Laboratories that spin samples in microplates need an exchangeable rotor for their benchtop centrifuge. It is a swing-out microplate rotor for two stacks: plates lie level for loading and turn outward at speed, so that liquid is driven to the well bottoms. Staff change rotors several times a day. This one must go on and come off without tools, be set down at any angle and turned home by hand, lock itself, and stand on a bench. Spills must be easy to reach. It is a premium product: safety and life come before price.

The centrifuge's drive head is fixed. Heights are from the top of its cone.

- The cone stands 20° from the axis, 28 mm across at the top and 39 mm at the foot.
- A 28 mm cylinder rises 22 mm above it.
- Two sprung latches swing out to 35 mm across. Their undersides start at 10.4 mm and rise outward at 15°.
- Three 4 mm drive pins stand on a 19.5 mm circle, tips at 30 mm.
- A 25° point in the 8.2 mm centre hole frees the latches. They are untouched with its tip at 15 mm, free at 8 mm.

| Target or limit | Value |
|---|---|
| Yearly volume | 2,000 |
| Plate footprint | 127.76 x 85.48 mm, ±0.5 |
| Stack on each side | 700 g, 40 mm high |
| Speed, set by the drive | 4,000 rpm |
| Acceleration at the lowest plate's base | at least 1,900 x g |
| Life | 40,000 runs |
| Empty mass | at most 5 kg |
| Bowl | 400 mm across, free from 40 mm below to 110 mm above |
| Drive torque | 5 N·m, both ways |
| Push to release | at most 25 N |
| Upward pull, locked | 50 N |
| Surroundings | chilled runs to -10 °C; 70% ethanol; separated parts autoclaved at 121 °C |

---

## What 4,000 rpm does to 700 grams

At 4,000 rpm each kilogram pulls 175 N for every millimetre of radius. I rate each side at 770 g and 44 mm of stack, a tenth above the brief.

- Plates and tray: (0.77 kg x 98 mm + 0.16 kg x 110 mm) x 175.5 = 16.3 kN.
- Bucket: 0.97 kg x 124 mm x 175.5 = 21.1 kN.
- Each of a bucket's two pivots carries half the sum: 18.7 kN.

The bucket pulls harder than its load, so needless metal there costs strength everywhere else.

## How far out the buckets hang

The hub is 58 mm across and the bucket 114 mm wide. With 2 mm between them the pivots land at 29 + 2 + 57 = 88 mm. The plate's base hangs 32 mm below the pivot, so at speed it runs at 120 mm: 1.118e-6 x 120 x 4,000² = 2,147 x g. A larger radius would only add pull.

| Choice | Option | Result |
|---|---|---|
| Frame | **H-shaped yoke, open at its ends** | Chosen: the two buckets' pulls balance through the side beams |
| | Closed frame round both buckets | A swinging bucket reaches 157 mm out, so an end bar must lie beyond that. With a 12 mm bar and 20 mm sides, square corners reach about 201 mm, outside the bowl. Even with its corners cut, a 0.16 kg bar 163 mm out adds 4.6 kN of pull |
| Lift-off pivot | **Pins in the yoke, open slots in the bucket** | Chosen: the slot turns with the bucket, so the pull always enters its closed end |
| | Pins on the bucket, open slots in the yoke | The pull crosses the slot. A 7 mm wall outside it would bend at 18.7 kN x 7 mm / (18.5 x 7² / 6 mm³) = 870 MPa, beyond any aluminium. A wall twice as thick still sees about 220 MPa, at a slot root, and adds weight far out |

## Yoke and pins

The yoke is 251 x 204 mm, with 22 mm thick beams. The tips thicken to 32 mm, and just inboard of them the beam is 27.5 mm wide. Tension gives 31 MPa there and the offset pull 110 MPa, together 141 MPa. The worst place is the 14 mm bore itself, which leaves 9 mm above and below: the same sum gives about 230 MPa at its mouth. Tips of 24 mm would see about 410 MPa there, and T7351 plate is only sure of about 390 MPa before it yields.

Each pin has a 20 mm journal and a 22 mm head that stands inside the bucket's ear and stops the ear bending inward. The shank is 14.10 mm for 12 mm, then eases to 14.04 mm. This heavy fit preloads the bore against fatigue. The hollow end is flared as a second hold.

## A bucket folded from one plate

Bearing on the pin is 18.7 kN / (20 x 4 mm) = 234 MPa, above the yield of annealed 304 (about 205 MPa). I use age-hardened 17-4PH, 4 mm thick.

A flat floor alone would see 16.3 kN x 174 mm / 8 / 304 mm³ = 1,170 MPa, about its yield. So 23 mm rims and two 7 mm beads deepen the section, and the corners are welded. The long rims are plain: the root of a tab on them would see up to 680 MPa.

The tray is separate, so small spills lift out with it; past the 0.5 mm lip at the finger cut-outs they run into the bucket, which lifts off too, or on through its floor openings into the bowl. Its nest is 128.5 x 86.3 mm, and the long sides are cut down for fingers.

## Finding, holding and leaving the drive head

A hardened sleeve carries the cone, the 28 mm bore and the 15° face under the latches. Spinning throws the latches outward and tightens them.

Above it, a driver has three curved pockets. Their floors wind from 3 to 6.5 mm deep, then drop to 8.5 mm seats that hold the pins both ways. Over about a quarter of all angles the pins first land between pockets, and the user turns the rotor until they drop in.

A button pushes a pointed rod 8 mm down through the middle. Its tip moves from 15.4 to 7.4 mm above the cone. The head asks for 15 and 8 mm, so the lengths between may stray by only 0.4 and 0.6 mm. The spring (1 mm wire, 12 mm mean diameter, 7 coils) has a rate of about 0.72 N/mm. Compressed 21 to 29 mm, it gives 15 to 21 N.

## Making 2,000 a year

Turned and milled parts need no special tooling. The bucket takes press tools for its beads and bends, and the tray earns a mould.

| Piece | Material | Process | What it asks of the shape |
|---|---|---|---|
| Yoke | aluminium 7075-T7351 | milled, anodised | 13 mm inside corners |
| Pivot pin (4) | stainless 420 | turned, hardened, ground | 1 mm root radius, thin hollow end |
| Bucket (2) | stainless 17-4PH | laser-cut, pressed, welded, aged, coated | one thickness, open bend corners |
| Tray (2) | PP-GF30 | injection moulded | draft, thin cored walls |
| Hub | stainless 303 | turned, slot milled | bores in line |
| Cone sleeve | stainless 420 | turned, hardened, ground | cone and bore ground together |
| Driver | stainless 303 | turned, pockets milled | 4.5 mm pockets |
| Knob | stainless 303 | turned | neck open to a grooving tool |
| Foot ring | aluminium 6061-T6 | turned, drilled, milled | counterbores open to the bore |
| Button | aluminium 6061-T6 | turned, anodised green | running play |
| Release rod | stainless 420 | turned, hardened, ground | thread relief |
| Return spring | stainless 304 | coiled | clear of solid length |

Bought: a DIN 6799 clip and low-head cap screws, six M4 and two M5.

## Building from the yoke outward

1. Press chilled pins into the warmed yoke from inside; flare their ends, left soft in hardening.
2. Press the knurled driver in from below, then the hub over crossbar and driver.
3. Press in the sleeve; screw on the foot ring.
4. Build rod, clip, knob, spring and button as a unit. Drop the two M4x35 screws into its flange aslant, past the rim, before it goes on.
5. Tighten those through the crossbar into the hub, then the M5 screws into the hub's horns.
6. Balance, grease the pins, hang a matched pair of buckets, add the trays.

## Check against the brief

| Target | Verdict |
|---|---|
| Footprint | Met at nominal size: the largest plate keeps 0.12 mm a side, so moulding must hold the nest to at least 128.3 mm, plus what a tray at -10 °C shrinks round a warm plate, still to be worked out |
| 700 g, 40 mm | Room met (44 mm walls); strength missed as modelled, for the bucket's stress in the next row, and to be tested at 770 g after the changes below |
| 4,000 rpm, 40,000 runs | Missed as modelled: with dry ears the bucket sees up to 870 MPa, against a limit of 390 MPa. Overspeed and cycling are to be tested after the changes below |
| 1,900 x g | Met: 2,147 at the base's middle, the lowest point; upper plates lose 18 x g per mm |
| 5 kg | To be weighed again after the changes below: about 4.5 kg as modelled leaves them 0.5 kg |
| Bowl | Met: sweeps 355 mm, from 31 mm below to 94 mm above |
| Standing on a bench | Met as modelled: the beads clear it by 53 - 45 - 7 = 1 mm, and one loaded side tips with 0.77 kg x 59 mm against 4.5 kg x 29 mm |
| 5 N·m | To be tested, for the driver's knurled press |
| 25 N push | To be tested: the return spring takes up to 21 N, and the head's latches add their share |
| 50 N pull | To be tested |
| Cold, ethanol, autoclave | To be tested |
| Volume, price | Processes suit 2,000 a year; not costed |

Weak spots that changes or tests must still settle:

- **Bucket.** I estimate up to 680 MPa at the floor notches, and 870 MPa beside the slots if dry ears stick on the pins. That is far above a third of yield, so greasing matters. It must gain wider ears and higher rims, since its beads already hang close to the bench, until even dry ears keep it below 1,170 / 3 = 390 MPa; each 0.1 kg added costs a pivot 1.1 kN. The floor also sags by an estimated 1.0 to 1.3 mm at speed, which dishes the nest by up to 0.9 mm. The higher rims must reduce this, and whether plates then sit free is to be worked out.
- **Pin bores.** Their mouths yield locally and bed in. The fit also leaves standing tension in the tips, which would invite stress corrosion in T6, so the yoke has the T7351 temper and sound anodising. A fatigue sum must still set the pins' fit anew for this softer temper, and prove the 9 mm round the bores at the stronger bucket's pull.
- **Latch face.** At 15° it holds by friction alone only above a coefficient of tan 15° = 0.27. A greasy face leans on the latch springs. Their force must be asked of the buyer, to work out both the 50 N pull and the push to release.
- **Swing.** Nothing stops a hand from tipping a bucket past level, until it slides off its pins. A stop that ends the swing just past level isn't in the model yet and must be added. The instructions must also warn against tipping, and have both ears checked on their pins before each run.

Still missing from the model that follows, and all holding up its release:

- stronger bucket, with wider ears and higher rims
- new fit for the pins, with the yoke's tips proved by the same sum, the whole rotor to be weighed again against 5 kg
- stop for the buckets' swing

design.py (build123d, millimetres) builds the pieces and their assembly, and ends with product, the parts list, where each made piece names the folder of its shop programs. Its other words: bodies: what moves as one, the first standing still; joins: how the copies of a body hold; joints: a tree, each at 0 in the pose drawn; holds_by: the pair that keeps a setting, or hand, or load; stops: copies that meet at the end of a range; springs: their two ends; order: each copy with the way it comes from, and how far; show: about six seconds of the product at work; stands: false if it is held, hung or bolted down; mounted: what a wall, door or bench holds; set: formed after fitting; comes_out: pulls right out; spins: how it spins; part_of: the larger machine; carries: the load of its use; yearly: how many are made in a year; spec: the ratings, loads, sizes and flows of such a product; turn: leaves its place by turning; tolerances: datums, sizes and fits that matter, by piece.

FILE: design.py
"""Swing-out rotor for two stacks of microplates, with a push-button hub."""
from collections import namedtuple
from math import radians, sqrt, tan

from build123d import *


RPM, LOAD_KG = 4000, 0.77
EDGE, LEAD_IN = 0.4, 0.5
PRESS, SNUG, SLIP = 0.04, 0.03, 0.05  # snug: the light press fits that centre the yoke on the cone
DRILL_POINT = 140

# Low-head cap screws, DIN 7984
Screw = namedtuple("Screw", "d pitch head height key core clear")
M4, M5 = Screw(4, 0.7, 7, 2.8, 2.5, 3.3, 4.5), Screw(5, 0.8, 8.5, 3.5, 3, 4.2, 5.5)
SCREW_R = 24.5
SCREW_L, YOKE_SCREW_L = 12, 35  # the yoke screws go through the crossbar into the hub
TOP_TAP, TOP_DRILL = 12, 15
FOOT_TAP, FOOT_DRILL = 7, 10

# Foot ring and cone sleeve; cone, bore and ramp mate with the centrifuge's own drive head
HUB_D = 58
RING_T, RING_BORE, RING_SINK_D, RING_SINK, RING_GAP = 5, 41.2, 7.5, 3, 4
NOSE_D, COLLAR_T, COLLAR_R = 41, 5, 0.5
NOSE_Z = 0.5  # the foot ring keeps the cone's lip off the bench
MOUTH_D, HEAD_D, CONE_ANGLE = 39, 28, 20
CONE_Z = NOSE_Z + (MOUTH_D - HEAD_D) / 2 / tan(radians(CONE_ANGLE))
RAMP_Z, RAMP_ANGLE = 26, 15

# Yoke
YOKE_X, TIP_X, TIP_Y, ARM_X = 125.5, 106, 102, 89.5
BAR_W, WINDOW_R = 35, 13
YOKE_T, TIP_T, STEP_Y, STEP_R = 22, 32, 74, 6
BLEND_Y = STEP_Y - sqrt(STEP_R**2 - (STEP_R - (TIP_T - YOKE_T) / 2) ** 2)
PIVOT_Y, PIVOT_Z = 88, 53
PIN_SINK_D, PIN_SINK_X = 15.5, 108
PIN_D = 14
CENTRE_D, DRIVER_D, DRIVER_SEAT = 16, 30, 9
YOKE_UNDER, YOKE_TOP = PIVOT_Z - YOKE_T / 2, PIVOT_Z + YOKE_T / 2

# Hub
HUB_Z = RING_T + COLLAR_T
SLOT_PLAY, HORN_GAP = 0.2, 0.05  # the crossbar is clamped on the slot's floor, the horns end just under the flange
SLOT_W, SLOT_H = BAR_W + SLOT_PLAY, YOKE_T - HORN_GAP
HUB_H = YOKE_UNDER + SLOT_H - HUB_Z
FUNNEL_D, FUNNEL_H = 29.5, 2  # leads the head's top into the bore
LATCH_ROOM_D, LATCH_ROOM_H = 36, 26
CREST_Z = RAMP_Z + ((LATCH_ROOM_D + SNUG - HEAD_D) / 2 - LEAD_IN) * tan(radians(RAMP_ANGLE))

# Pivot pin
JOURNAL_D, JOURNAL_L, PIN_HEAD_D, PIN_HEAD_T = 20, 5.5, 22, 2
SHANK_L, FLARE_L, FLARE, HOLLOW_D, HOLLOW_L = PIN_SINK_X - ARM_X, 2.5, 0.8, 11.5, 3
PIN_ROOT_R, PIN_MOUTH = 1, 1
PIN_SEAT_D, PIN_SEAT_L = PIN_D + 0.1, 12  # a heavy fit that preloads the arm's eye against fatigue, and eases off toward the end

# Driver, with pockets for the head's drive pins
DRIVER_H, DRIVER_BORE = 13, 8.5
KNURL_L, KNURL_DEPTH = 5, 0.2  # straight knurl on the press seat, behind a plain lead
POCKETS, POCKET_R, POCKET_W, POCKET_ARC = 3, 9.75, 4.5, 87
POCKET_SHALLOW, POCKET_DEEP, POCKET_SEAT = 3, 6.5, 8.5  # depths of the ramp's ends and of the pin's seat

# Knob
FLANGE_T, NECK_D, RIM_D, RIM_T, RIM_LAND, KNOB_H, DISH_ANGLE = 3, 29, 46, 1.8, 1, 32, 30
DISH_Z = KNOB_H - (RIM_D / 2 - RIM_LAND - NECK_D / 2) * tan(radians(DISH_ANGLE))
NECK_Z = KNOB_H - RIM_T - (RIM_D - NECK_D) / 2 * tan(radians(DISH_ANGLE))
KNOB_BORE = 25
KNOB_FLOOR, SPIGOT_L, GUIDE_D = 5, 2, 8

# Button, release rod and spring
BUTTON_D, BUTTON_TOP, BUTTON_EDGE, GROOVE_DOWN, GROOVE_W, GROOVE_DEPTH = KNOB_BORE - 0.2, 108, 0.8, 5.5, 1.5, 0.7
STROKE, SPRING_ROOM_D, SPRING_ROOM_H = 8, 14, 13
BUTTON_Z = YOKE_TOP + KNOB_FLOOR + STROKE
BUTTON_H = BUTTON_TOP - BUTTON_Z
STUD_D, STUD_PITCH, STUD_L, STUD_TAP, STUD_DRILL, RELIEF_D, RELIEF_W = 6, 1, 11, 13, 15, 4.6, 2
ROD_D, ROD_Z, POINT_D, POINT_ANGLE = GUIDE_D - 0.1, 31, 1, 25
TOMMY_D, TOMMY_Z = 3, 20  # a bar in this cross hole holds the rod while the button is screwed on
POINT_L = (ROD_D - POINT_D) / 2 / tan(radians(POINT_ANGLE))
ROD_L = BUTTON_Z + SPRING_ROOM_H - ROD_Z
CLIP_D, CLIP_OUTER, CLIP_T, CLIP_GROOVE_W = 6, 12, 0.7, 0.75  # DIN 6799
CLIP_Z = YOKE_TOP - SPIGOT_L - CLIP_T
SPRING_D, SPRING_WIRE, SPRING_COILS, SPRING_FREE, SPRING_L = 13, 1, 7, 42, STROKE + SPRING_ROOM_H

# Bucket
BUCKET_L, BUCKET_W, SHEET_T, BEND_R, BUCKET_RIM, BUCKET_CORNER = 178, 114, 4, 6, 23, 4
WELD_R = 3  # fillet inside each corner seam
OPENING_R = 3  # corners of the opening under each seam
BEND_OUT = BEND_R + SHEET_T
HANG, EAR_H, EAR_TOP_W, EAR_ANGLE, EAR_R, EAR_FOOT_R = 45, 67, 37, 24, 13, 10
SADDLE_D, NOTCH_W, NOTCH_X, NOTCH_R = JOURNAL_D + 0.1, 25, 75, 8
SADDLE_Z = HANG - (SADDLE_D - JOURNAL_D) / 2
BEAD_Y, BEAD_L, BEAD_W, BEAD_H, BEAD_SLOPE, BEAD_R = 27, 150, 34, 7, 35, 8  # two beads pressed down in the floor
BUCKET_Z = PIVOT_Z - HANG
SWING_IN, SWING_OUT = -3.4, 90

TRAY_L, TRAY_W, TRAY_H, TRAY_R, DRAFT = 158, 105, 53, 5, 0.5
NEST_L, NEST_W, NEST_R, NEST_Z, NEST_ROOT_R = 128.5, 86.3, 1, 9, 0.2  # both radii stay clear of the largest plate
SCOOP_W, SCOOP_ANGLE, SCOOP_R, SCOOP_Z = 94, 27, 25, NEST_Z + 0.5
PANEL_X, PANEL_W, PANEL_TOP, PANEL_DEPTH = 62, 18, 46, 0.5
SPRUE_MARK_D = 5
SPRUE_MARK_DEPTH = SPRUE_MARK_D / 2 / tan(radians(118 / 2))
WALL, SKIN, RIB_T, ROOT_R, CELLS = 2.3, 2.3, 1.3, 0.6, (12, 2)  # cored underside, whose cross ribs stand in the beads
LUG_X, LUG_Y, LUG_T, LUG_LEAD, LUG_H = BUCKET_L / 2 - SHEET_T - 0.4, 20, 1.8, 9, 15  # end lugs
TRAY_Z = BUCKET_Z + SHEET_T

UP = (Align.CENTER, Align.CENTER, Align.MIN)
DOWN = (Align.CENTER, Align.CENTER, Align.MAX)
STANDING = (Align.CENTER, Align.MIN)


def point_length(d):
    return d / 2 / tan(radians(DRILL_POINT / 2))


def drilled(d, depth, thread=0, tapped=0):
    """The room of a blind hole going down from the origin, with its thread and the drill's point."""
    with BuildPart(mode=Mode.PRIVATE) as hole:
        Cylinder(d / 2, depth, align=DOWN)
        with Locations((0, 0, -depth)):
            Cone(0, d / 2, point_length(d), align=DOWN)
        if thread:
            Cylinder(thread / 2, tapped, align=DOWN)
    return hole.part


def rims(part, *places):
    """The round edges about the Z axis at each (diameter, height)."""
    return [e for e in part.edges().filter_by(GeomType.CIRCLE) for d, z in places
            if abs(2 * e.radius - d) < 0.01 and (e.arc_center - Vector(0, 0, z)).length < 0.01]


def make_yoke():
    with BuildSketch() as plan:
        with BuildLine():
            for s in (1, -1):
                ThreePointArc((s * TIP_X, -TIP_Y), (s * YOKE_X, 0), (s * TIP_X, TIP_Y))
                Line((-TIP_X, s * TIP_Y), (TIP_X, s * TIP_Y))
        make_face()
        with PolarLocations(BAR_W / 2 + TIP_Y, 2, start_angle=90):
            RectangleRounded(2 * TIP_Y, 2 * ARM_X, WINDOW_R, mode=Mode.SUBTRACT)
    with BuildPart() as tips:
        extrude(plan.sketch, TIP_T / 2, both=True)
        chamfer(tips.faces().filter_by(Axis.Z).edges(), EDGE)
        with BuildSketch(Plane.YZ):
            Rectangle(2 * BLEND_Y, TIP_T)
            with Locations((0, YOKE_T), (0, -YOKE_T)):
                RectangleRounded(2 * (BLEND_Y + STEP_R), YOKE_T, STEP_R)
        extrude(amount=YOKE_X, both=True, mode=Mode.SUBTRACT)
    with BuildPart() as yoke:
        extrude(plan.sketch, YOKE_T / 2, both=True)
        chamfer(yoke.faces().filter_by(Axis.Z).edges(), EDGE)
        add(tips.part)
        with PolarLocations(PIN_SINK_X, 2), Locations(Plane.YZ), Locations((PIVOT_Y, 0), (-PIVOT_Y, 0)):
            Hole(PIN_D / 2, SHANK_L)
            Cylinder(PIN_SINK_D / 2, YOKE_X - PIN_SINK_X, align=UP, mode=Mode.SUBTRACT)
            with Locations((0, 0, -SHANK_L)):
                Cone(PIN_D / 2 + PIN_MOUTH, PIN_D / 2, PIN_MOUTH, align=UP, mode=Mode.SUBTRACT)
        with Locations(Plane((0, 0, -YOKE_T / 2), z_dir=(0, 0, -1))):
            CounterBoreHole(CENTRE_D / 2, DRIVER_D / 2, DRIVER_SEAT)
        chamfer(rims(yoke, (DRIVER_D, -YOKE_T / 2), (CENTRE_D, YOKE_T / 2)), EDGE)
        with PolarLocations(SCREW_R, 2):
            Hole(M4.clear / 2)
    return yoke.part


def make_pivot_pin(flare=FLARE):
    """The shoulder lies at the origin; the hollow end is flared once the pin is pressed home."""
    shank, end, back = (PIN_D + PRESS) / 2, SHANK_L + FLARE_L, -JOURNAL_L - PIN_HEAD_T
    with BuildPart() as pin:
        with BuildSketch(Plane.XZ):
            Polygon((0, back), (PIN_HEAD_D / 2, back), (PIN_HEAD_D / 2, -JOURNAL_L), (JOURNAL_D / 2, -JOURNAL_L),
                    (JOURNAL_D / 2, 0), (PIN_SEAT_D / 2, 0), (PIN_SEAT_D / 2, PIN_SEAT_L), (shank, SHANK_L), (shank + flare - EDGE, end),
                    (HOLLOW_D / 2 + flare, end), (HOLLOW_D / 2, SHANK_L), (HOLLOW_D / 2, end - HOLLOW_L),
                    (0, end - HOLLOW_L - point_length(HOLLOW_D)), align=None)
        revolve()
        chamfer(rims(pin, (PIN_HEAD_D, back), (PIN_HEAD_D, -JOURNAL_L)), EDGE)
        fillet(rims(pin, (PIN_SEAT_D, 0)), PIN_ROOT_R)
    return pin.part


def make_hub():
    horn_hole, foot_hole = drilled(M5.core, TOP_DRILL, M5.d, TOP_TAP), drilled(M4.core, FOOT_DRILL, M4.d, FOOT_TAP)
    yoke_hole = drilled(M4.core, TOP_DRILL, M4.d, TOP_TAP)
    with BuildPart() as hub:
        Cylinder(HUB_D / 2, HUB_H, align=UP)
        with Locations(Rot(180, 0, 0)):
            CounterBoreHole(HEAD_D / 2, LATCH_ROOM_D / 2, LATCH_ROOM_H)
        with Locations((0, 0, LATCH_ROOM_H)):
            Cone(FUNNEL_D / 2, HEAD_D / 2, FUNNEL_H, align=UP, mode=Mode.SUBTRACT)
        chamfer(rims(hub, (HUB_D, 0), (HUB_D, HUB_H)), EDGE)
        chamfer(rims(hub, (LATCH_ROOM_D, 0)), LEAD_IN)
        with Locations((0, 0, HUB_H)):
            Box(HUB_D, SLOT_W, SLOT_H, align=DOWN, mode=Mode.SUBTRACT)
            with PolarLocations(SCREW_R, 2, start_angle=90):
                add(horn_hole, mode=Mode.SUBTRACT)
        with Locations((0, 0, HUB_H - SLOT_H)), PolarLocations(SCREW_R, 2):
            add(yoke_hole, mode=Mode.SUBTRACT)
        with Locations(Rot(180, 0, 0)), PolarLocations(SCREW_R, 4):
            add(foot_hole, mode=Mode.SUBTRACT)
    return hub.part


def make_cone_sleeve():
    spigot = (LATCH_ROOM_D + SNUG) / 2
    with BuildPart() as sleeve:
        with BuildSketch(Plane.XZ):
            Polygon((MOUTH_D / 2, NOSE_Z), (NOSE_D / 2, NOSE_Z), (NOSE_D / 2, RING_T), (HUB_D / 2, RING_T), (HUB_D / 2, HUB_Z),
                    (spigot, HUB_Z), (spigot, CREST_Z - LEAD_IN), (spigot - LEAD_IN, CREST_Z), (HEAD_D / 2, RAMP_Z),
                    (HEAD_D / 2, CONE_Z), align=None)
        revolve()
        chamfer(rims(sleeve, (NOSE_D, NOSE_Z), (HUB_D, RING_T), (HUB_D, HUB_Z)), EDGE)
        fillet(rims(sleeve, (NOSE_D, RING_T), (2 * spigot, HUB_Z)), COLLAR_R)
        with PolarLocations(SCREW_R, 4):
            Hole(M4.clear / 2)
    return sleeve.part


def make_foot_ring():
    with BuildPart() as ring:
        Cylinder(HUB_D / 2, RING_T, align=UP)
        Hole(RING_BORE / 2)
        chamfer(rims(ring, (HUB_D, 0), (HUB_D, RING_T), (RING_BORE, 0), (RING_BORE, RING_T)), EDGE)
        with PolarLocations(SCREW_R, 4):
            Hole(M4.clear / 2)
        with BuildSketch(), PolarLocations(SCREW_R, 4):
            Circle(RING_SINK_D / 2)
            Rectangle(RING_SINK_D, RING_GAP, align=(Align.MAX, Align.CENTER))
        extrude(amount=RING_SINK, mode=Mode.SUBTRACT)
    return ring.part


def drive_pocket():
    """A curved pocket whose floor winds down to the seat of a drive pin."""
    twist = POCKET_ARC * POCKET_DEEP / (POCKET_DEEP - POCKET_SHALLOW)
    with BuildSketch(mode=Mode.PRIVATE) as ramp:
        SlotArc(Edge.make_circle(POCKET_R, start_angle=0, end_angle=twist), POCKET_W + 0.1)
    with BuildPart(mode=Mode.PRIVATE) as pocket:
        with BuildSketch():
            SlotArc(Edge.make_circle(POCKET_R, start_angle=0, end_angle=POCKET_ARC), POCKET_W)
        extrude(amount=POCKET_SEAT, dir=(0, 0, 1))
        add(Solid.extrude_linear_with_rotation(ramp.face(), (0, 0, 0), (0, 0, POCKET_DEEP), -twist), mode=Mode.INTERSECT)
        with Locations((POCKET_R, 0)):
            Cylinder(POCKET_W / 2, POCKET_SEAT, align=UP)
    return pocket.part


def make_driver():
    pockets = [drive_pocket().rotate(Axis.Z, 360 * k / POCKETS) for k in range(POCKETS)]
    with BuildPart() as driver:
        Cylinder((HEAD_D + SNUG) / 2, DRIVER_H, align=UP)
        with Locations((0, 0, DRIVER_H)):
            Cylinder((DRIVER_D + PRESS) / 2, DRIVER_SEAT - LEAD_IN, align=DOWN)  # press seat, trapped above the hub
        Hole(DRIVER_BORE / 2)
        chamfer(rims(driver, (HEAD_D + SNUG, 0), (DRIVER_D + PRESS, DRIVER_H), (DRIVER_BORE, 0)), LEAD_IN)
        add(pockets, mode=Mode.SUBTRACT)
        chamfer(driver.edges(Select.LAST).group_by(Axis.Z)[0], EDGE)
    return driver.part


def make_knob():
    with BuildPart() as knob:
        with BuildSketch(Plane.XZ):
            Polygon((0, 0), (HUB_D / 2, 0), (HUB_D / 2, FLANGE_T), (NECK_D / 2, FLANGE_T), (NECK_D / 2, NECK_Z),
                    (RIM_D / 2, KNOB_H - RIM_T), (RIM_D / 2, KNOB_H), (RIM_D / 2 - RIM_LAND, KNOB_H), (NECK_D / 2, DISH_Z),
                    (KNOB_BORE / 2, DISH_Z), (KNOB_BORE / 2, KNOB_FLOOR), (0, KNOB_FLOOR), align=None)
        revolve()
        Cylinder((CENTRE_D - SLIP) / 2, SPIGOT_L, align=DOWN)
        Hole(GUIDE_D / 2)
        chamfer(rims(knob, (HUB_D, 0), (HUB_D, FLANGE_T), (RIM_D, KNOB_H), (KNOB_BORE, DISH_Z), (CENTRE_D - SLIP, -SPIGOT_L)), EDGE)
        fillet(rims(knob, (NECK_D, FLANGE_T)), EDGE)
        for size, angle in ((M4, 0), (M5, 90)):
            with PolarLocations(SCREW_R, 2, start_angle=angle):
                Cylinder(size.clear / 2, FLANGE_T, align=UP, mode=Mode.SUBTRACT)
    return knob.part


def make_button():
    stud_hole = drilled(STUD_D - STUD_PITCH, STUD_DRILL, STUD_D, STUD_TAP)
    with BuildPart() as button:
        Cylinder(BUTTON_D / 2, BUTTON_H, align=UP)
        fillet(rims(button, (BUTTON_D, BUTTON_H)), BUTTON_EDGE)
        chamfer(rims(button, (BUTTON_D, 0)), LEAD_IN)
        with BuildSketch(Plane.XZ), Locations((BUTTON_D / 2, BUTTON_H - GROOVE_DOWN)):
            Rectangle(2 * GROOVE_DEPTH, GROOVE_W, align=(Align.CENTER, Align.MAX))
        revolve(mode=Mode.SUBTRACT)
        Cylinder(SPRING_ROOM_D / 2, SPRING_ROOM_H, align=UP, mode=Mode.SUBTRACT)
        with Locations(Plane((0, 0, SPRING_ROOM_H), z_dir=(0, 0, -1))):
            add(stud_hole, mode=Mode.SUBTRACT)
    return button.part


def make_release_rod():
    with BuildPart() as rod:
        with BuildSketch(Plane.XZ):
            Polygon((0, 0), (POINT_D / 2, 0), (ROD_D / 2, POINT_L), (ROD_D / 2, ROD_L), (STUD_D / 2, ROD_L),
                    (STUD_D / 2, ROD_L + STUD_L), (0, ROD_L + STUD_L), align=None)
            for d, z, width in ((CLIP_D, CLIP_Z - ROD_Z, CLIP_GROOVE_W), (RELIEF_D, ROD_L, RELIEF_W)):
                with Locations((d / 2, z)):
                    Rectangle(ROD_D, width, align=Align.MIN, mode=Mode.SUBTRACT)
        revolve()
        chamfer(rims(rod, (STUD_D, ROD_L + STUD_L)), (STUD_D - RELIEF_D) / 2)
        with Locations(Plane((0, 0, TOMMY_Z), z_dir=(1, 0, 0))):
            Hole(TOMMY_D / 2)
    return rod.part


def ear_outline():
    """An end wall of the bucket above its bend: across, and up from the bucket's underside."""
    foot = EAR_TOP_W / 2 + (EAR_H - BUCKET_RIM) * tan(radians(EAR_ANGLE))
    with BuildSketch(mode=Mode.PRIVATE) as ear:
        Polygon((0, BEND_OUT), (BUCKET_W / 2, BEND_OUT), (BUCKET_W / 2, BUCKET_RIM), (foot, BUCKET_RIM),
                (EAR_TOP_W / 2, EAR_H), (0, EAR_H), align=None)
        fillet(ear.vertices().sort_by_distance((EAR_TOP_W / 2, EAR_H))[0], EAR_R)
        fillet(ear.vertices().sort_by_distance((foot, BUCKET_RIM))[0], EAR_FOOT_R)
        Polygon((0, BEND_OUT), (NOTCH_W / 2, BEND_OUT), (SADDLE_D / 2, SADDLE_Z), (0, SADDLE_Z), align=None, mode=Mode.SUBTRACT)
        mirror(about=Plane.YZ)
        with Locations((0, SADDLE_Z)):
            Circle(SADDLE_D / 2, mode=Mode.SUBTRACT)
    return ear.sketch


def rim_outline():
    """A long wall of the bucket above its bend."""
    with BuildSketch(mode=Mode.PRIVATE) as rim:
        with Locations((0, BEND_OUT)):
            Rectangle(BUCKET_L - 2 * SHEET_T, BUCKET_RIM - BEND_OUT, align=STANDING)
    return rim.sketch


def floor_beads():
    """The two beads that deepen the bucket's section between its ears, hanging below the origin."""
    with BuildPart(mode=Mode.PRIVATE) as beads:
        Box(BUCKET_L, BUCKET_W, SHEET_T, align=UP)
        with BuildSketch(-Plane.XY), Locations((0, BEAD_Y), (0, -BEAD_Y)):
            SlotOverall(BEAD_L, BEAD_W)
        extrude(amount=BEAD_H, taper=90 - BEAD_SLOPE)
        fillet(beads.edges(Select.LAST).filter_by(Plane.XY), BEAD_R)
        split(bisect_by=Plane.XY, keep=Keep.BOTTOM)
    return beads.part


def corner_reliefs():
    """The room of the four openings where the bucket's bends meet."""
    with BuildPart(mode=Mode.PRIVATE) as reliefs:
        with GridLocations(BUCKET_L, BUCKET_W, 2, 2):
            Box(2 * BEND_OUT, 2 * BEND_OUT, 2 * BEND_OUT)
        fillet(reliefs.edges(), OPENING_R)
    return reliefs.part


def make_bucket():
    ear, rim, beads, reliefs = ear_outline(), rim_outline(), floor_beads(), corner_reliefs()
    with BuildPart() as bucket:
        Box(BUCKET_L, BUCKET_W, BUCKET_RIM, align=UP)  # floor and bends, open at the corners
        fillet(bucket.edges().group_by(Axis.Z)[0], BEND_OUT)
        offset(amount=-SHEET_T, openings=bucket.faces().sort_by(Axis.Z)[-1])
        split(bisect_by=Plane.XY.offset(BEND_OUT), keep=Keep.BOTTOM)
        add(reliefs, mode=Mode.SUBTRACT)
        with BuildSketch(), PolarLocations(BUCKET_L / 2, 2):  # the pins' heads pass through the floor
            RectangleRounded(BUCKET_L - 2 * NOTCH_X, NOTCH_W, NOTCH_R)
        extrude(amount=BEND_OUT, mode=Mode.SUBTRACT)
        for plane, width, wall in ((Plane.YZ, BUCKET_L, ear), (Plane.XZ, BUCKET_W, rim)):
            with BuildSketch(plane.offset(width / 2 - SHEET_T), plane.offset(-width / 2)):
                add(wall)
            extrude(amount=SHEET_T, dir=plane.z_dir)
        with BuildSketch(Plane.XY.offset(BEND_OUT)):  # the corners carry load: welded through, filleted inside and dressed round
            Rectangle(BUCKET_L - 2 * SHEET_T, BUCKET_W - 2 * SHEET_T)
            RectangleRounded(BUCKET_L - 2 * SHEET_T, BUCKET_W - 2 * SHEET_T, WELD_R, mode=Mode.SUBTRACT)
        extrude(amount=BUCKET_RIM - BEND_OUT)
        with BuildSketch():
            RectangleRounded(BUCKET_L, BUCKET_W, BUCKET_CORNER)
        extrude(amount=EAR_H, mode=Mode.INTERSECT)
        add(beads)
        with Locations((0, 0, SHEET_T)):
            add(beads, mode=Mode.SUBTRACT)
    return bucket.part


def scoop_outline():
    """The finger cut-out in the tray's long walls."""
    slope, top = tan(radians(SCOOP_ANGLE)), TRAY_H + 10
    low, high = SCOOP_W / 2 - (TRAY_H - SCOOP_Z) * slope, SCOOP_W / 2 + (top - TRAY_H) * slope
    with BuildSketch(mode=Mode.PRIVATE) as scoop:
        Polygon((-low, SCOOP_Z), (low, SCOOP_Z), (high, top), (-high, top), align=None)
        fillet(scoop.vertices().group_by(Axis.Y)[0], SCOOP_R)
    return scoop.sketch


def tray_room():
    """What is open from above: the nest with its lead-in and the scoops."""
    scoop = scoop_outline()
    with BuildPart(mode=Mode.PRIVATE) as room:
        with BuildSketch(Plane.XY.offset(NEST_Z)):
            RectangleRounded(NEST_L, NEST_W, NEST_R)
        extrude(amount=TRAY_H - NEST_Z - LEAD_IN, taper=-DRAFT)
        extrude(room.faces().sort_by(Axis.Z)[-1], 2 * LEAD_IN, taper=-45)
        fillet(room.faces().sort_by(Axis.Z)[0].edges(), NEST_ROOT_R)
        with BuildSketch(Plane.XZ):
            add(scoop)
        extrude(amount=TRAY_W, both=True)
    return room.part


def tray_block():
    """The tray's outside, with its draft."""
    with BuildPart(mode=Mode.PRIVATE) as block:
        with BuildSketch():
            RectangleRounded(TRAY_L, TRAY_W, TRAY_R)
        extrude(amount=TRAY_H, taper=DRAFT)
    return block.part


def tray_panels(reach=WALL):
    """The room of the two sunk panels in the front wall, from their floor outward."""
    floor = Plane((0, PANEL_DEPTH - TRAY_W / 2, 0), x_dir=(1, 0, 0), z_dir=(0, -1, tan(radians(DRAFT))))
    with BuildPart(mode=Mode.PRIVATE) as panels:
        with BuildSketch(floor), Locations((PANEL_X, 0), (-PANEL_X, 0)):
            Rectangle(PANEL_W, PANEL_TOP, align=STANDING)
        extrude(amount=reach, dir=(0, -1, 0))
    return panels.part


def make_tray(trimmed=True):
    """The sprue is drilled off, which leaves a dimple in the floor."""
    block, beads, room, scoop, panels = tray_block(), floor_beads(), tray_room(), scoop_outline(), tray_panels()
    lean, keel, lug_root = tan(radians(DRAFT)), Plane.XY.offset(-BEAD_H), (TRAY_L - WALL) / 2
    outer_wall, nest_wall = WALL - BEAD_H * lean, WALL - (BEAD_H + NEST_Z) * lean
    pitch_x, pitch_y = (NEST_L - RIB_T) / CELLS[0], (NEST_W - RIB_T) / CELLS[1]
    with BuildPart() as hollow:  # between the nest's wall and the outer wall
        with BuildSketch(keel):
            RectangleRounded(TRAY_L - 2 * outer_wall, TRAY_W - 2 * outer_wall, TRAY_R - outer_wall)
        extrude(amount=BEAD_H + TRAY_H - SKIN, taper=DRAFT)
        with BuildSketch(keel):
            RectangleRounded(NEST_L + 2 * nest_wall, NEST_W + 2 * nest_wall, NEST_R + nest_wall)
        extrude(amount=BEAD_H + TRAY_H, taper=-DRAFT, mode=Mode.SUBTRACT)
        fillet(hollow.faces().sort_by(Axis.Z)[-1].edges(), ROOT_R)
        with BuildSketch(Plane.XZ):
            add(scoop)
            offset(amount=SKIN)
        extrude(amount=TRAY_W, both=True, mode=Mode.SUBTRACT)
    with BuildPart() as cell:  # between the ribs under the floor
        with BuildSketch(keel):
            RectangleRounded(pitch_x - RIB_T, pitch_y - RIB_T, 2 * ROOT_R)
        extrude(amount=BEAD_H + NEST_Z - SKIN, taper=DRAFT)
        fillet(cell.faces().sort_by(Axis.Z)[-1].edges(), ROOT_R)
    with BuildPart() as lugs:
        with BuildSketch(Plane.XZ):
            Polygon((lug_root, 0), (TRAY_L / 2, 0), (LUG_X, LUG_LEAD), (LUG_X - LUG_H * lean, LUG_H), (lug_root, LUG_H), align=None)
            mirror(about=Plane.YZ)
        extrude(amount=TRAY_W, both=True)
        with BuildSketch(Plane.YZ), Locations((LUG_Y, 0), (-LUG_Y, 0)):
            Trapezoid(LUG_T, LUG_H, 90 - DRAFT, align=STANDING)
        extrude(amount=TRAY_L, both=True, mode=Mode.INTERSECT)
    with BuildPart() as tray:
        add([block, beads, lugs.part])
        add([room, hollow.part], mode=Mode.SUBTRACT)
        with GridLocations(pitch_x, pitch_y, *CELLS):
            add(cell.part, mode=Mode.SUBTRACT)
        with BuildSketch(Plane.YZ), Locations((TRAY_W / 2, 0), (-TRAY_W / 2, 0)):  # lead-in, and room for the bucket's bends
            RegularPolygon(BEND_R, 4)
        extrude(amount=TRAY_L, both=True, mode=Mode.SUBTRACT)
        with PolarLocations(0, 2):
            add(panels, mode=Mode.SUBTRACT)
        if trimmed:
            with Locations((0, 0, NEST_Z)):
                Cone(0, SPRUE_MARK_D / 2, SPRUE_MARK_DEPTH, align=DOWN, mode=Mode.SUBTRACT)
    return tray.part


def make_spring():
    with BuildPart() as spring:  # the room that the coil takes as fitted
        Cylinder(SPRING_D / 2, SPRING_L, align=UP)
        Hole(SPRING_D / 2 - SPRING_WIRE)
    return spring.part


def make_clip():
    with BuildPart() as clip:
        Cylinder(CLIP_OUTER / 2, CLIP_T, align=UP)
        Hole(CLIP_D / 2)
        Box(CLIP_OUTER, 0.88 * CLIP_D, CLIP_T, align=(Align.MIN, Align.CENTER, Align.MIN), mode=Mode.SUBTRACT)
    return clip.part


def make_screw(size, length=SCREW_L):
    with BuildPart() as screw:
        Cylinder(size.head / 2, size.height, align=UP)
        Cylinder(size.d / 2, length, align=DOWN)
        chamfer(rims(screw, (size.head, size.height), (size.d, -length)), size.pitch / 2)
        with BuildSketch(Plane.XY.offset(size.height)):
            RegularPolygon(size.key / 2, 6, major_radius=False)
        extrude(amount=-0.8 * size.height, mode=Mode.SUBTRACT)
    return screw.part


if __name__ == "__main__":
    pin, bucket, tray, m4, m5 = make_pivot_pin(), make_bucket(), make_tray(), make_screw(M4), make_screw(M5)
    assembly = Compound(children=[
        Location((0, 0, PIVOT_Z)) * make_yoke(),  # Yoke-1
        *[Location((s * ARM_X, y, PIVOT_Z), (0, s * 90, 0)) * pin for y in (-PIVOT_Y, PIVOT_Y) for s in (-1, 1)],  # Pivot pin
        Location((0, 0, YOKE_UNDER + DRIVER_SEAT - DRIVER_H), (0, 0, (360 / POCKETS - POCKET_ARC) / 2)) * make_driver(),  # Driver-1
        Location((0, 0, HUB_Z)) * make_hub(),  # Hub-1
        Location((0, 0, 0)) * make_cone_sleeve(),  # Cone sleeve-1
        Location((0, 0, 0)) * make_foot_ring(),  # Foot ring-1
        *[place * Location((0, 0, RING_SINK), (180, 0, 0)) * m4 for place in PolarLocations(SCREW_R, 4)],  # Ring screw
        Location((0, 0, YOKE_TOP)) * make_knob(),  # Knob-1
        *[Location((x, 0, YOKE_TOP + FLANGE_T)) * make_screw(M4, YOKE_SCREW_L) for x in (-SCREW_R, SCREW_R)],  # Yoke screw
        *[Location((0, y, YOKE_TOP + FLANGE_T)) * m5 for y in (-SCREW_R, SCREW_R)],  # Hub screw
        Location((0, 0, ROD_Z)) * make_release_rod(),  # Release rod-1
        Location((0, 0, CLIP_Z)) * make_clip(),  # Retaining clip-1
        Location((0, 0, YOKE_TOP + KNOB_FLOOR)) * make_spring(),  # Return spring-1
        Location((0, 0, BUTTON_Z)) * make_button(),  # Button-1
        *[Location((0, y, BUCKET_Z)) * bucket for y in (-PIVOT_Y, PIVOT_Y)],  # Bucket
        *[Location((0, y, TRAY_Z)) * tray for y in (-PIVOT_Y, PIVOT_Y)],  # Tray
    ])


def thread(male, d, pitch, start, end):
    return [{"male": male, "d": d, "pitch": pitch, "from": [0, 0, start], "to": [0, 0, end]}]


def cap_screw(size, material, finish, length=SCREW_L):
    return {"bought": f"low-head socket cap screw DIN 7984 M{size.d}x{length}, thread lock", "material": material,
            "finish": finish, "threads": thread(True, size.d, size.pitch, 0, -length)}


SIDES = ((1, "front", -1), (2, "rear", 1))
PLATE_R = PIVOT_Y + HANG - SHEET_T - NEST_Z
RCF = round(1.118e-6 * PLATE_R * RPM**2)
STACK_R = PLATE_R - (TRAY_H - NEST_Z) / 2
BUCKET_KG, BUCKET_R, TRAY_KG, TRAY_MASS_R = 0.97, 124, 0.16, 110  # masses, and how far out their centres swing
N_PER_KG_MM = radians(6 * RPM) ** 2 / 1000
TRAY_PULL = round((LOAD_KG * STACK_R + TRAY_KG * TRAY_MASS_R) * N_PER_KG_MM)
BUCKET_PULL = round(BUCKET_KG * BUCKET_R * N_PER_KG_MM)
PIN_PULL = round((TRAY_PULL + BUCKET_PULL) / 2)
CELSIUS = [-10, 121]  # from a chilled run to the autoclave
ABOVE, BELOW, SLANT = [0, 0, 1], [0, 0, -1], 6

product = {
    "name": "Swing-out microplate centrifuge rotor",
    "yearly": 2000,
    "part_of": "benchtop centrifuge",
    "stands": False,  # latched on the drive head in use; off the machine it stands on its foot ring
    "mounted": ["Cone sleeve-1"],
    "pieces": {
        "Yoke": {"folder": "yoke", "material": "aluminium 7075-T7351", "finish": "#26272c anodised"},
        "Pivot pin": {"folder": "pivot_pin", "material": "stainless steel 420", "finish": "stainless steel", "set": True},
        "Driver": {"folder": "driver", "material": "stainless steel 303", "finish": "stainless steel"},
        "Hub": {"folder": "hub", "material": "stainless steel 303", "finish": "stainless steel"},
        "Cone sleeve": {"folder": "cone_sleeve", "material": "stainless steel 420", "finish": "blackened steel"},
        "Foot ring": {"folder": "foot_ring", "material": "aluminium 6061-T6", "finish": "aluminium"},
        "Knob": {"folder": "knob", "material": "stainless steel 303", "finish": "stainless steel"},
        "Release rod": {"folder": "release_rod", "material": "stainless steel 420", "finish": "blackened steel",
                        "threads": thread(True, STUD_D, STUD_PITCH, ROD_L + RELIEF_W, ROD_L + STUD_L)},
        "Button": {"folder": "button", "material": "aluminium 6061-T6", "finish": "#1c7a42 anodised",
                   "threads": thread(False, STUD_D, STUD_PITCH, SPRING_ROOM_H, SPRING_ROOM_H + STUD_TAP)},
        "Return spring": {"folder": "return_spring", "material": "stainless steel 304", "finish": "stainless steel"},
        "Bucket": {"folder": "bucket", "material": "stainless steel 17-4PH", "finish": "#1d1d20 paint"},
        "Tray": {"folder": "tray", "material": "PP-GF30", "finish": "#292b2f plastic"},
        "Retaining clip": {"bought": f"DIN6799 {CLIP_D}", "material": "stainless steel 420", "finish": "stainless steel"},
        "Ring screw": cap_screw(M4, "stainless steel 304", "stainless steel"),
        "Yoke screw": cap_screw(M4, "bolt steel 23MnB4", "zinc steel", YOKE_SCREW_L),
        "Hub screw": cap_screw(M5, "stainless steel 304", "stainless steel"),
    },
    "bodies": {
        "rotor": ["Yoke-1"],
        "button": ["Button-1", "Release rod-1", "Retaining clip-1"],
        **{f"{side} bucket": [f"Bucket-{n}"] for n, side, s in SIDES},
        **{f"{side} tray": [f"Tray-{n}"] for n, side, s in SIDES},
    },
    "joins": [["Driver-1", "Yoke-1", "press"],  # on a knurl
              ["Driver-1", "Hub-1", "press"], ["Cone sleeve-1", "Hub-1", "press"],
              ["Button-1", "Release rod-1", "glue"],  # screwed home with thread lock
              *[[f"Pivot pin-{n}", "Yoke-1", how] for n in (1, 2, 3, 4) for how in ("press", "stake")]],  # chilled pins into a yoke at 100 C, ends flared
    "joints": [
        {"name": "release", "type": "slide", "on": "rotor", "moves": "button", "at": [0, 0, BUTTON_Z], "axis": BELOW, "range": [0, STROKE]},
        # A bucket hangs free in open slots and meets the hub inward. Outward the spin holds it level, with no stop:
        # a hand can tip it further, until it slides off its pins
        *[{"name": f"{side} pivot", "type": "turn-slide", "on": "rotor", "moves": f"{side} bucket", "at": [0, s * PIVOT_Y, PIVOT_Z],
           "axis": ABOVE, "about": [s, 0, 0], "range": {"slide": [0, EAR_H], "turn": [SWING_IN, SWING_OUT]}, "comes_out": True, "holds_by": "load"} for n, side, s in SIDES],
        *[{"name": f"{side} tray lift", "type": "slide", "on": f"{side} bucket", "moves": f"{side} tray", "at": [0, s * PIVOT_Y, TRAY_Z],
           "axis": ABOVE, "range": [0, EAR_H], "comes_out": True} for n, side, s in SIDES],
    ],
    "spins": {"axis": ABOVE, "at": [0, 0, 0]},  # the centrifuge's drive head carries and turns it
    "stops": [{"joint": "release", "at": 0, "between": ["Retaining clip-1", "Knob-1"]},
              {"joint": "release", "at": STROKE, "between": ["Button-1", "Knob-1"]}],
    "springs": [{"copy": "Return spring-1", "from": ["rotor", [0, 0, YOKE_TOP + KNOB_FLOOR]],
                 "to": ["button", [0, 0, BUTTON_Z + SPRING_ROOM_H]]}],
    "order": [
        {"put": ["Yoke-1"]},
        {"put": ["Pivot pin-1", "Pivot pin-3"], "from": [1, 0, 0], "travel": 30},
        {"put": ["Pivot pin-2", "Pivot pin-4"], "from": [-1, 0, 0], "travel": 30},
        {"put": ["Driver-1"], "from": BELOW, "travel": 20},
        {"put": ["Hub-1"], "from": BELOW, "travel": 35},
        {"put": ["Cone sleeve-1"], "from": BELOW, "travel": 25},
        {"put": ["Foot ring-1"], "from": BELOW, "travel": 10},
        {"put": [f"Ring screw-{n}" for n in (1, 2, 3, 4)], "from": BELOW, "travel": 20},
        {"group": "knob", "steps": [
            {"put": ["Release rod-1"]},
            {"put": ["Retaining clip-1"], "from": [-1, 0, 0], "travel": 15},
            {"put": ["Knob-1"], "from": ABOVE, "travel": 45},
            {"put": ["Return spring-1"], "from": ABOVE, "travel": 40},
            {"put": ["Button-1"], "from": ABOVE, "travel": 30},
            # the long screws are dropped into the flange aslant, past the rim, before the knob goes on
            *[{"put": [f"Yoke screw-{n}"], "from": [s * tan(radians(SLANT)), 0, 1], "travel": 45,
               "turn": {"at": [s * (SCREW_R + M4.head / 2), 0, YOKE_TOP + FLANGE_T / 2], "axis": [0, s, 0], "angle": SLANT}} for n, side, s in SIDES]]},
        {"put": ["@knob"], "from": ABOVE, "travel": 40},
        *[{"put": [f"Hub screw-{n}"], "path": [[0, 0, SCREW_L + 2], [0, 5 * s, 0], [0, 0, 45]]} for n, side, s in SIDES],
        {"put": ["Bucket-1", "Bucket-2"], "from": ABOVE, "travel": 100},
        {"put": ["Tray-1", "Tray-2"], "from": ABOVE, "travel": 100},
    ],
    "show": [
        {"move": {"release": STROKE}, "seconds": 0.5},
        {"move": {"release": 0}, "seconds": 0.5},
        {"move": {"spin": 180, "front pivot.turn": SWING_OUT, "rear pivot.turn": SWING_OUT}, "seconds": 1.5},
        {"move": {"spin": 900}, "seconds": 2, "steady": True},
        {"move": {"spin": 1080, "front pivot.turn": 0, "rear pivot.turn": 0}, "seconds": 1.5},
    ],
    "tolerances": {
        "Yoke": {"general": "ISO 2768-mK", "datums": [[2 * SCREW_R, 0, -YOKE_T / 2], [DRIVER_D / 2, 0, (DRIVER_SEAT - YOKE_T) / 2]],
                 "features": [{"at": [DRIVER_D / 2, 0, (DRIVER_SEAT - YOKE_T) / 2], "size": "H7", "position": 0.04},
                              {"at": [2 * SCREW_R, 0, YOKE_T / 2], "place": 0.03},
                              *[{"at": [x * (ARM_X + SHANK_L / 2), y * PIVOT_Y, 0], "size": "H6", "position": 0.1}
                                for x in (1, -1) for y in (1, -1)]]},
        "Pivot pin": {"general": "ISO 2768-mK", "datums": [[JOURNAL_D / 2 - 1, 0, 0], [PIN_SEAT_D / 2, 0, PIN_SEAT_L / 2]],
                      "features": [{"at": [PIN_SEAT_D / 2, 0, PIN_SEAT_L / 2], "size": "h5"},
                                   {"at": [JOURNAL_D / 2, 0, -JOURNAL_L / 2], "size": "h6", "position": 0.02, "ra": 0.4}]},
        "Driver": {"general": "ISO 2768-mK", "datums": [[POCKET_R, 0, DRIVER_H], [(DRIVER_D + PRESS) / 2, 0, DRIVER_H - 2]],
                   "features": [{"at": [(DRIVER_D + PRESS) / 2, 0, DRIVER_H - 2], "size": "h6"},
                                {"at": [(HEAD_D + SNUG) / 2, 0, 2], "size": "h6", "position": 0.02}]},
        "Hub": {"general": "ISO 2768-mK", "datums": [[HUB_D / 2 - 1, 0, 0], [LATCH_ROOM_D / 2, 0, LATCH_ROOM_H / 2]],
                "features": [{"at": [LATCH_ROOM_D / 2, 0, LATCH_ROOM_H / 2], "size": "H6"},
                             {"at": [HEAD_D / 2, 0, HUB_H - SLOT_H - 2], "size": "H6", "position": 0.02},
                             {"at": [LATCH_ROOM_D / 2, 0, HUB_H - SLOT_H], "place": 0.02}, {"at": [0, SLOT_W / 2 + 2, HUB_H], "place": 0.02}]},
        "Cone sleeve": {"general": "ISO 2768-mK", "datums": [[HUB_D / 2 - 1, 0, HUB_Z], [(LATCH_ROOM_D + SNUG) / 2, 0, CONE_Z]],
                        "features": [{"at": [(LATCH_ROOM_D + SNUG) / 2, 0, CONE_Z], "size": "h5"},
                                     {"at": [HEAD_D / 2, 0, RAMP_Z - 2], "size": "H7", "position": 0.01, "ra": 0.4}]},  # ground with the cone
        "Knob": {"general": "ISO 2768-mK", "datums": [[NECK_D / 2, 0, 0], [(CENTRE_D - SLIP) / 2, 0, -SPIGOT_L / 2]],
                 "features": [{"at": [(CENTRE_D - SLIP) / 2, 0, -SPIGOT_L / 2], "size": "h8"}, {"at": [GUIDE_D / 2, 0, 0], "size": "H8"}]},
        "Bucket": {"general": "ISO 2768-mK", "datums": [[0, 0, SHEET_T], [0, BUCKET_W / 2 - SHEET_T, BUCKET_RIM - 2]],
                   "features": [{"at": [x * (BUCKET_L - SHEET_T) / 2, 0, SADDLE_Z + SADDLE_D / 2], "size": "H8", "position": 0.05, "ra": 0.8}
                                for x in (1, -1)]},
    },
    "carries": [{"on": [f"Tray-{n}"], "newtons": round(9.81 * LOAD_KG, 1)} for n in (1, 2)],  # at rest; the pull at speed is under loads
    "spec": {
        "rpm": RPM, "rcf": RCF, "grams": 4500, "mates": [["Tray-1", "SBS nest"], ["Tray-2", "SBS nest"]], "wetted": ["Tray-1", "Tray-2"],
        "meets": ["water", "ethanol", "autoclave"], "range_c": CELSIUS, "celsius": CELSIUS,
        # At top speed: the pull on the pins, and the same pull square to the floors of the swung-out trays and buckets
        "loads": [*[{"on": f"Pivot pin-{2 * n - k}", "newtons": PIN_PULL, "way": [0, s, 0],
                     "at": [(-1) ** k * (BUCKET_L - SHEET_T) / 2, s * PIVOT_Y, PIVOT_Z]} for n, side, s in SIDES for k in (0, 1)],
                  *[{"on": f"Tray-{n}", "newtons": TRAY_PULL, "way": BELOW} for n in (1, 2)],
                  *[{"on": f"Bucket-{n}", "newtons": TRAY_PULL + BUCKET_PULL, "way": BELOW} for n in (1, 2)]],
        "acts": [
            {"act": "bucket hang", "joint": "front pivot.slide", "from": EAR_H, "to": 0, "grip": "Bucket-1", "hold": "Yoke-1",
             "at": [(BUCKET_L - SHEET_T) / 2, -PIVOT_Y, BUCKET_Z + EAR_H - 4], "by": ["weight"],
             "curve": [[EAR_H, -11], [0, -11]], "source": "worked"},
            {"act": "put in the tray", "joint": "front tray lift", "from": EAR_H, "to": 0, "grip": "Tray-1", "hold": "Bucket-1",
             "at": [PANEL_X - 6, -PIVOT_Y - (TRAY_W + NEST_W) / 4, TRAY_Z + PANEL_TOP], "by": ["weight"],
             "curve": [[EAR_H, -1.6], [0, -1.6]], "source": "worked"},
            {"act": "tip the bucket to check its swing", "joint": "front pivot.turn", "from": 0, "to": SWING_OUT, "grip": "Bucket-1", "hold": "Yoke-1",
             "at": [0, -PIVOT_Y - (BUCKET_W - SHEET_T) / 2, BUCKET_Z + BUCKET_RIM], "by": ["weight", ["Bucket-1", "Pivot pin-1"], "grease"],
             "curve": [[0, 0.2], [30, 3.4], [60, 5.7], [SWING_OUT, 6.6]], "source": "worked"},
            {"act": "plate in nest", "mate": "SBS plate", "hold": "Tray-1", "at": [0, -PIVOT_Y, TRAY_Z + NEST_Z], "by": ["weight"],
             "curve": [[0, 1], [TRAY_H - NEST_Z, 1]], "source": "worked"},
            {"act": "press the release button", "joint": "release", "from": 0, "to": STROKE, "grip": "Button-1", "hold": "Knob-1",
             "at": [0, 0, BUTTON_TOP], "by": ["Return spring-1"], "curve": [[0, 15], [STROKE, 21]], "source": "worked"},
            {"act": "lift", "grip": "Knob-1", "at": [NECK_D / 2, 0, YOKE_TOP + NECK_Z - 5], "by": ["weight"],
             "curve": [[0, 44], [45, 44]], "source": "worked"},
        ],
    },
}
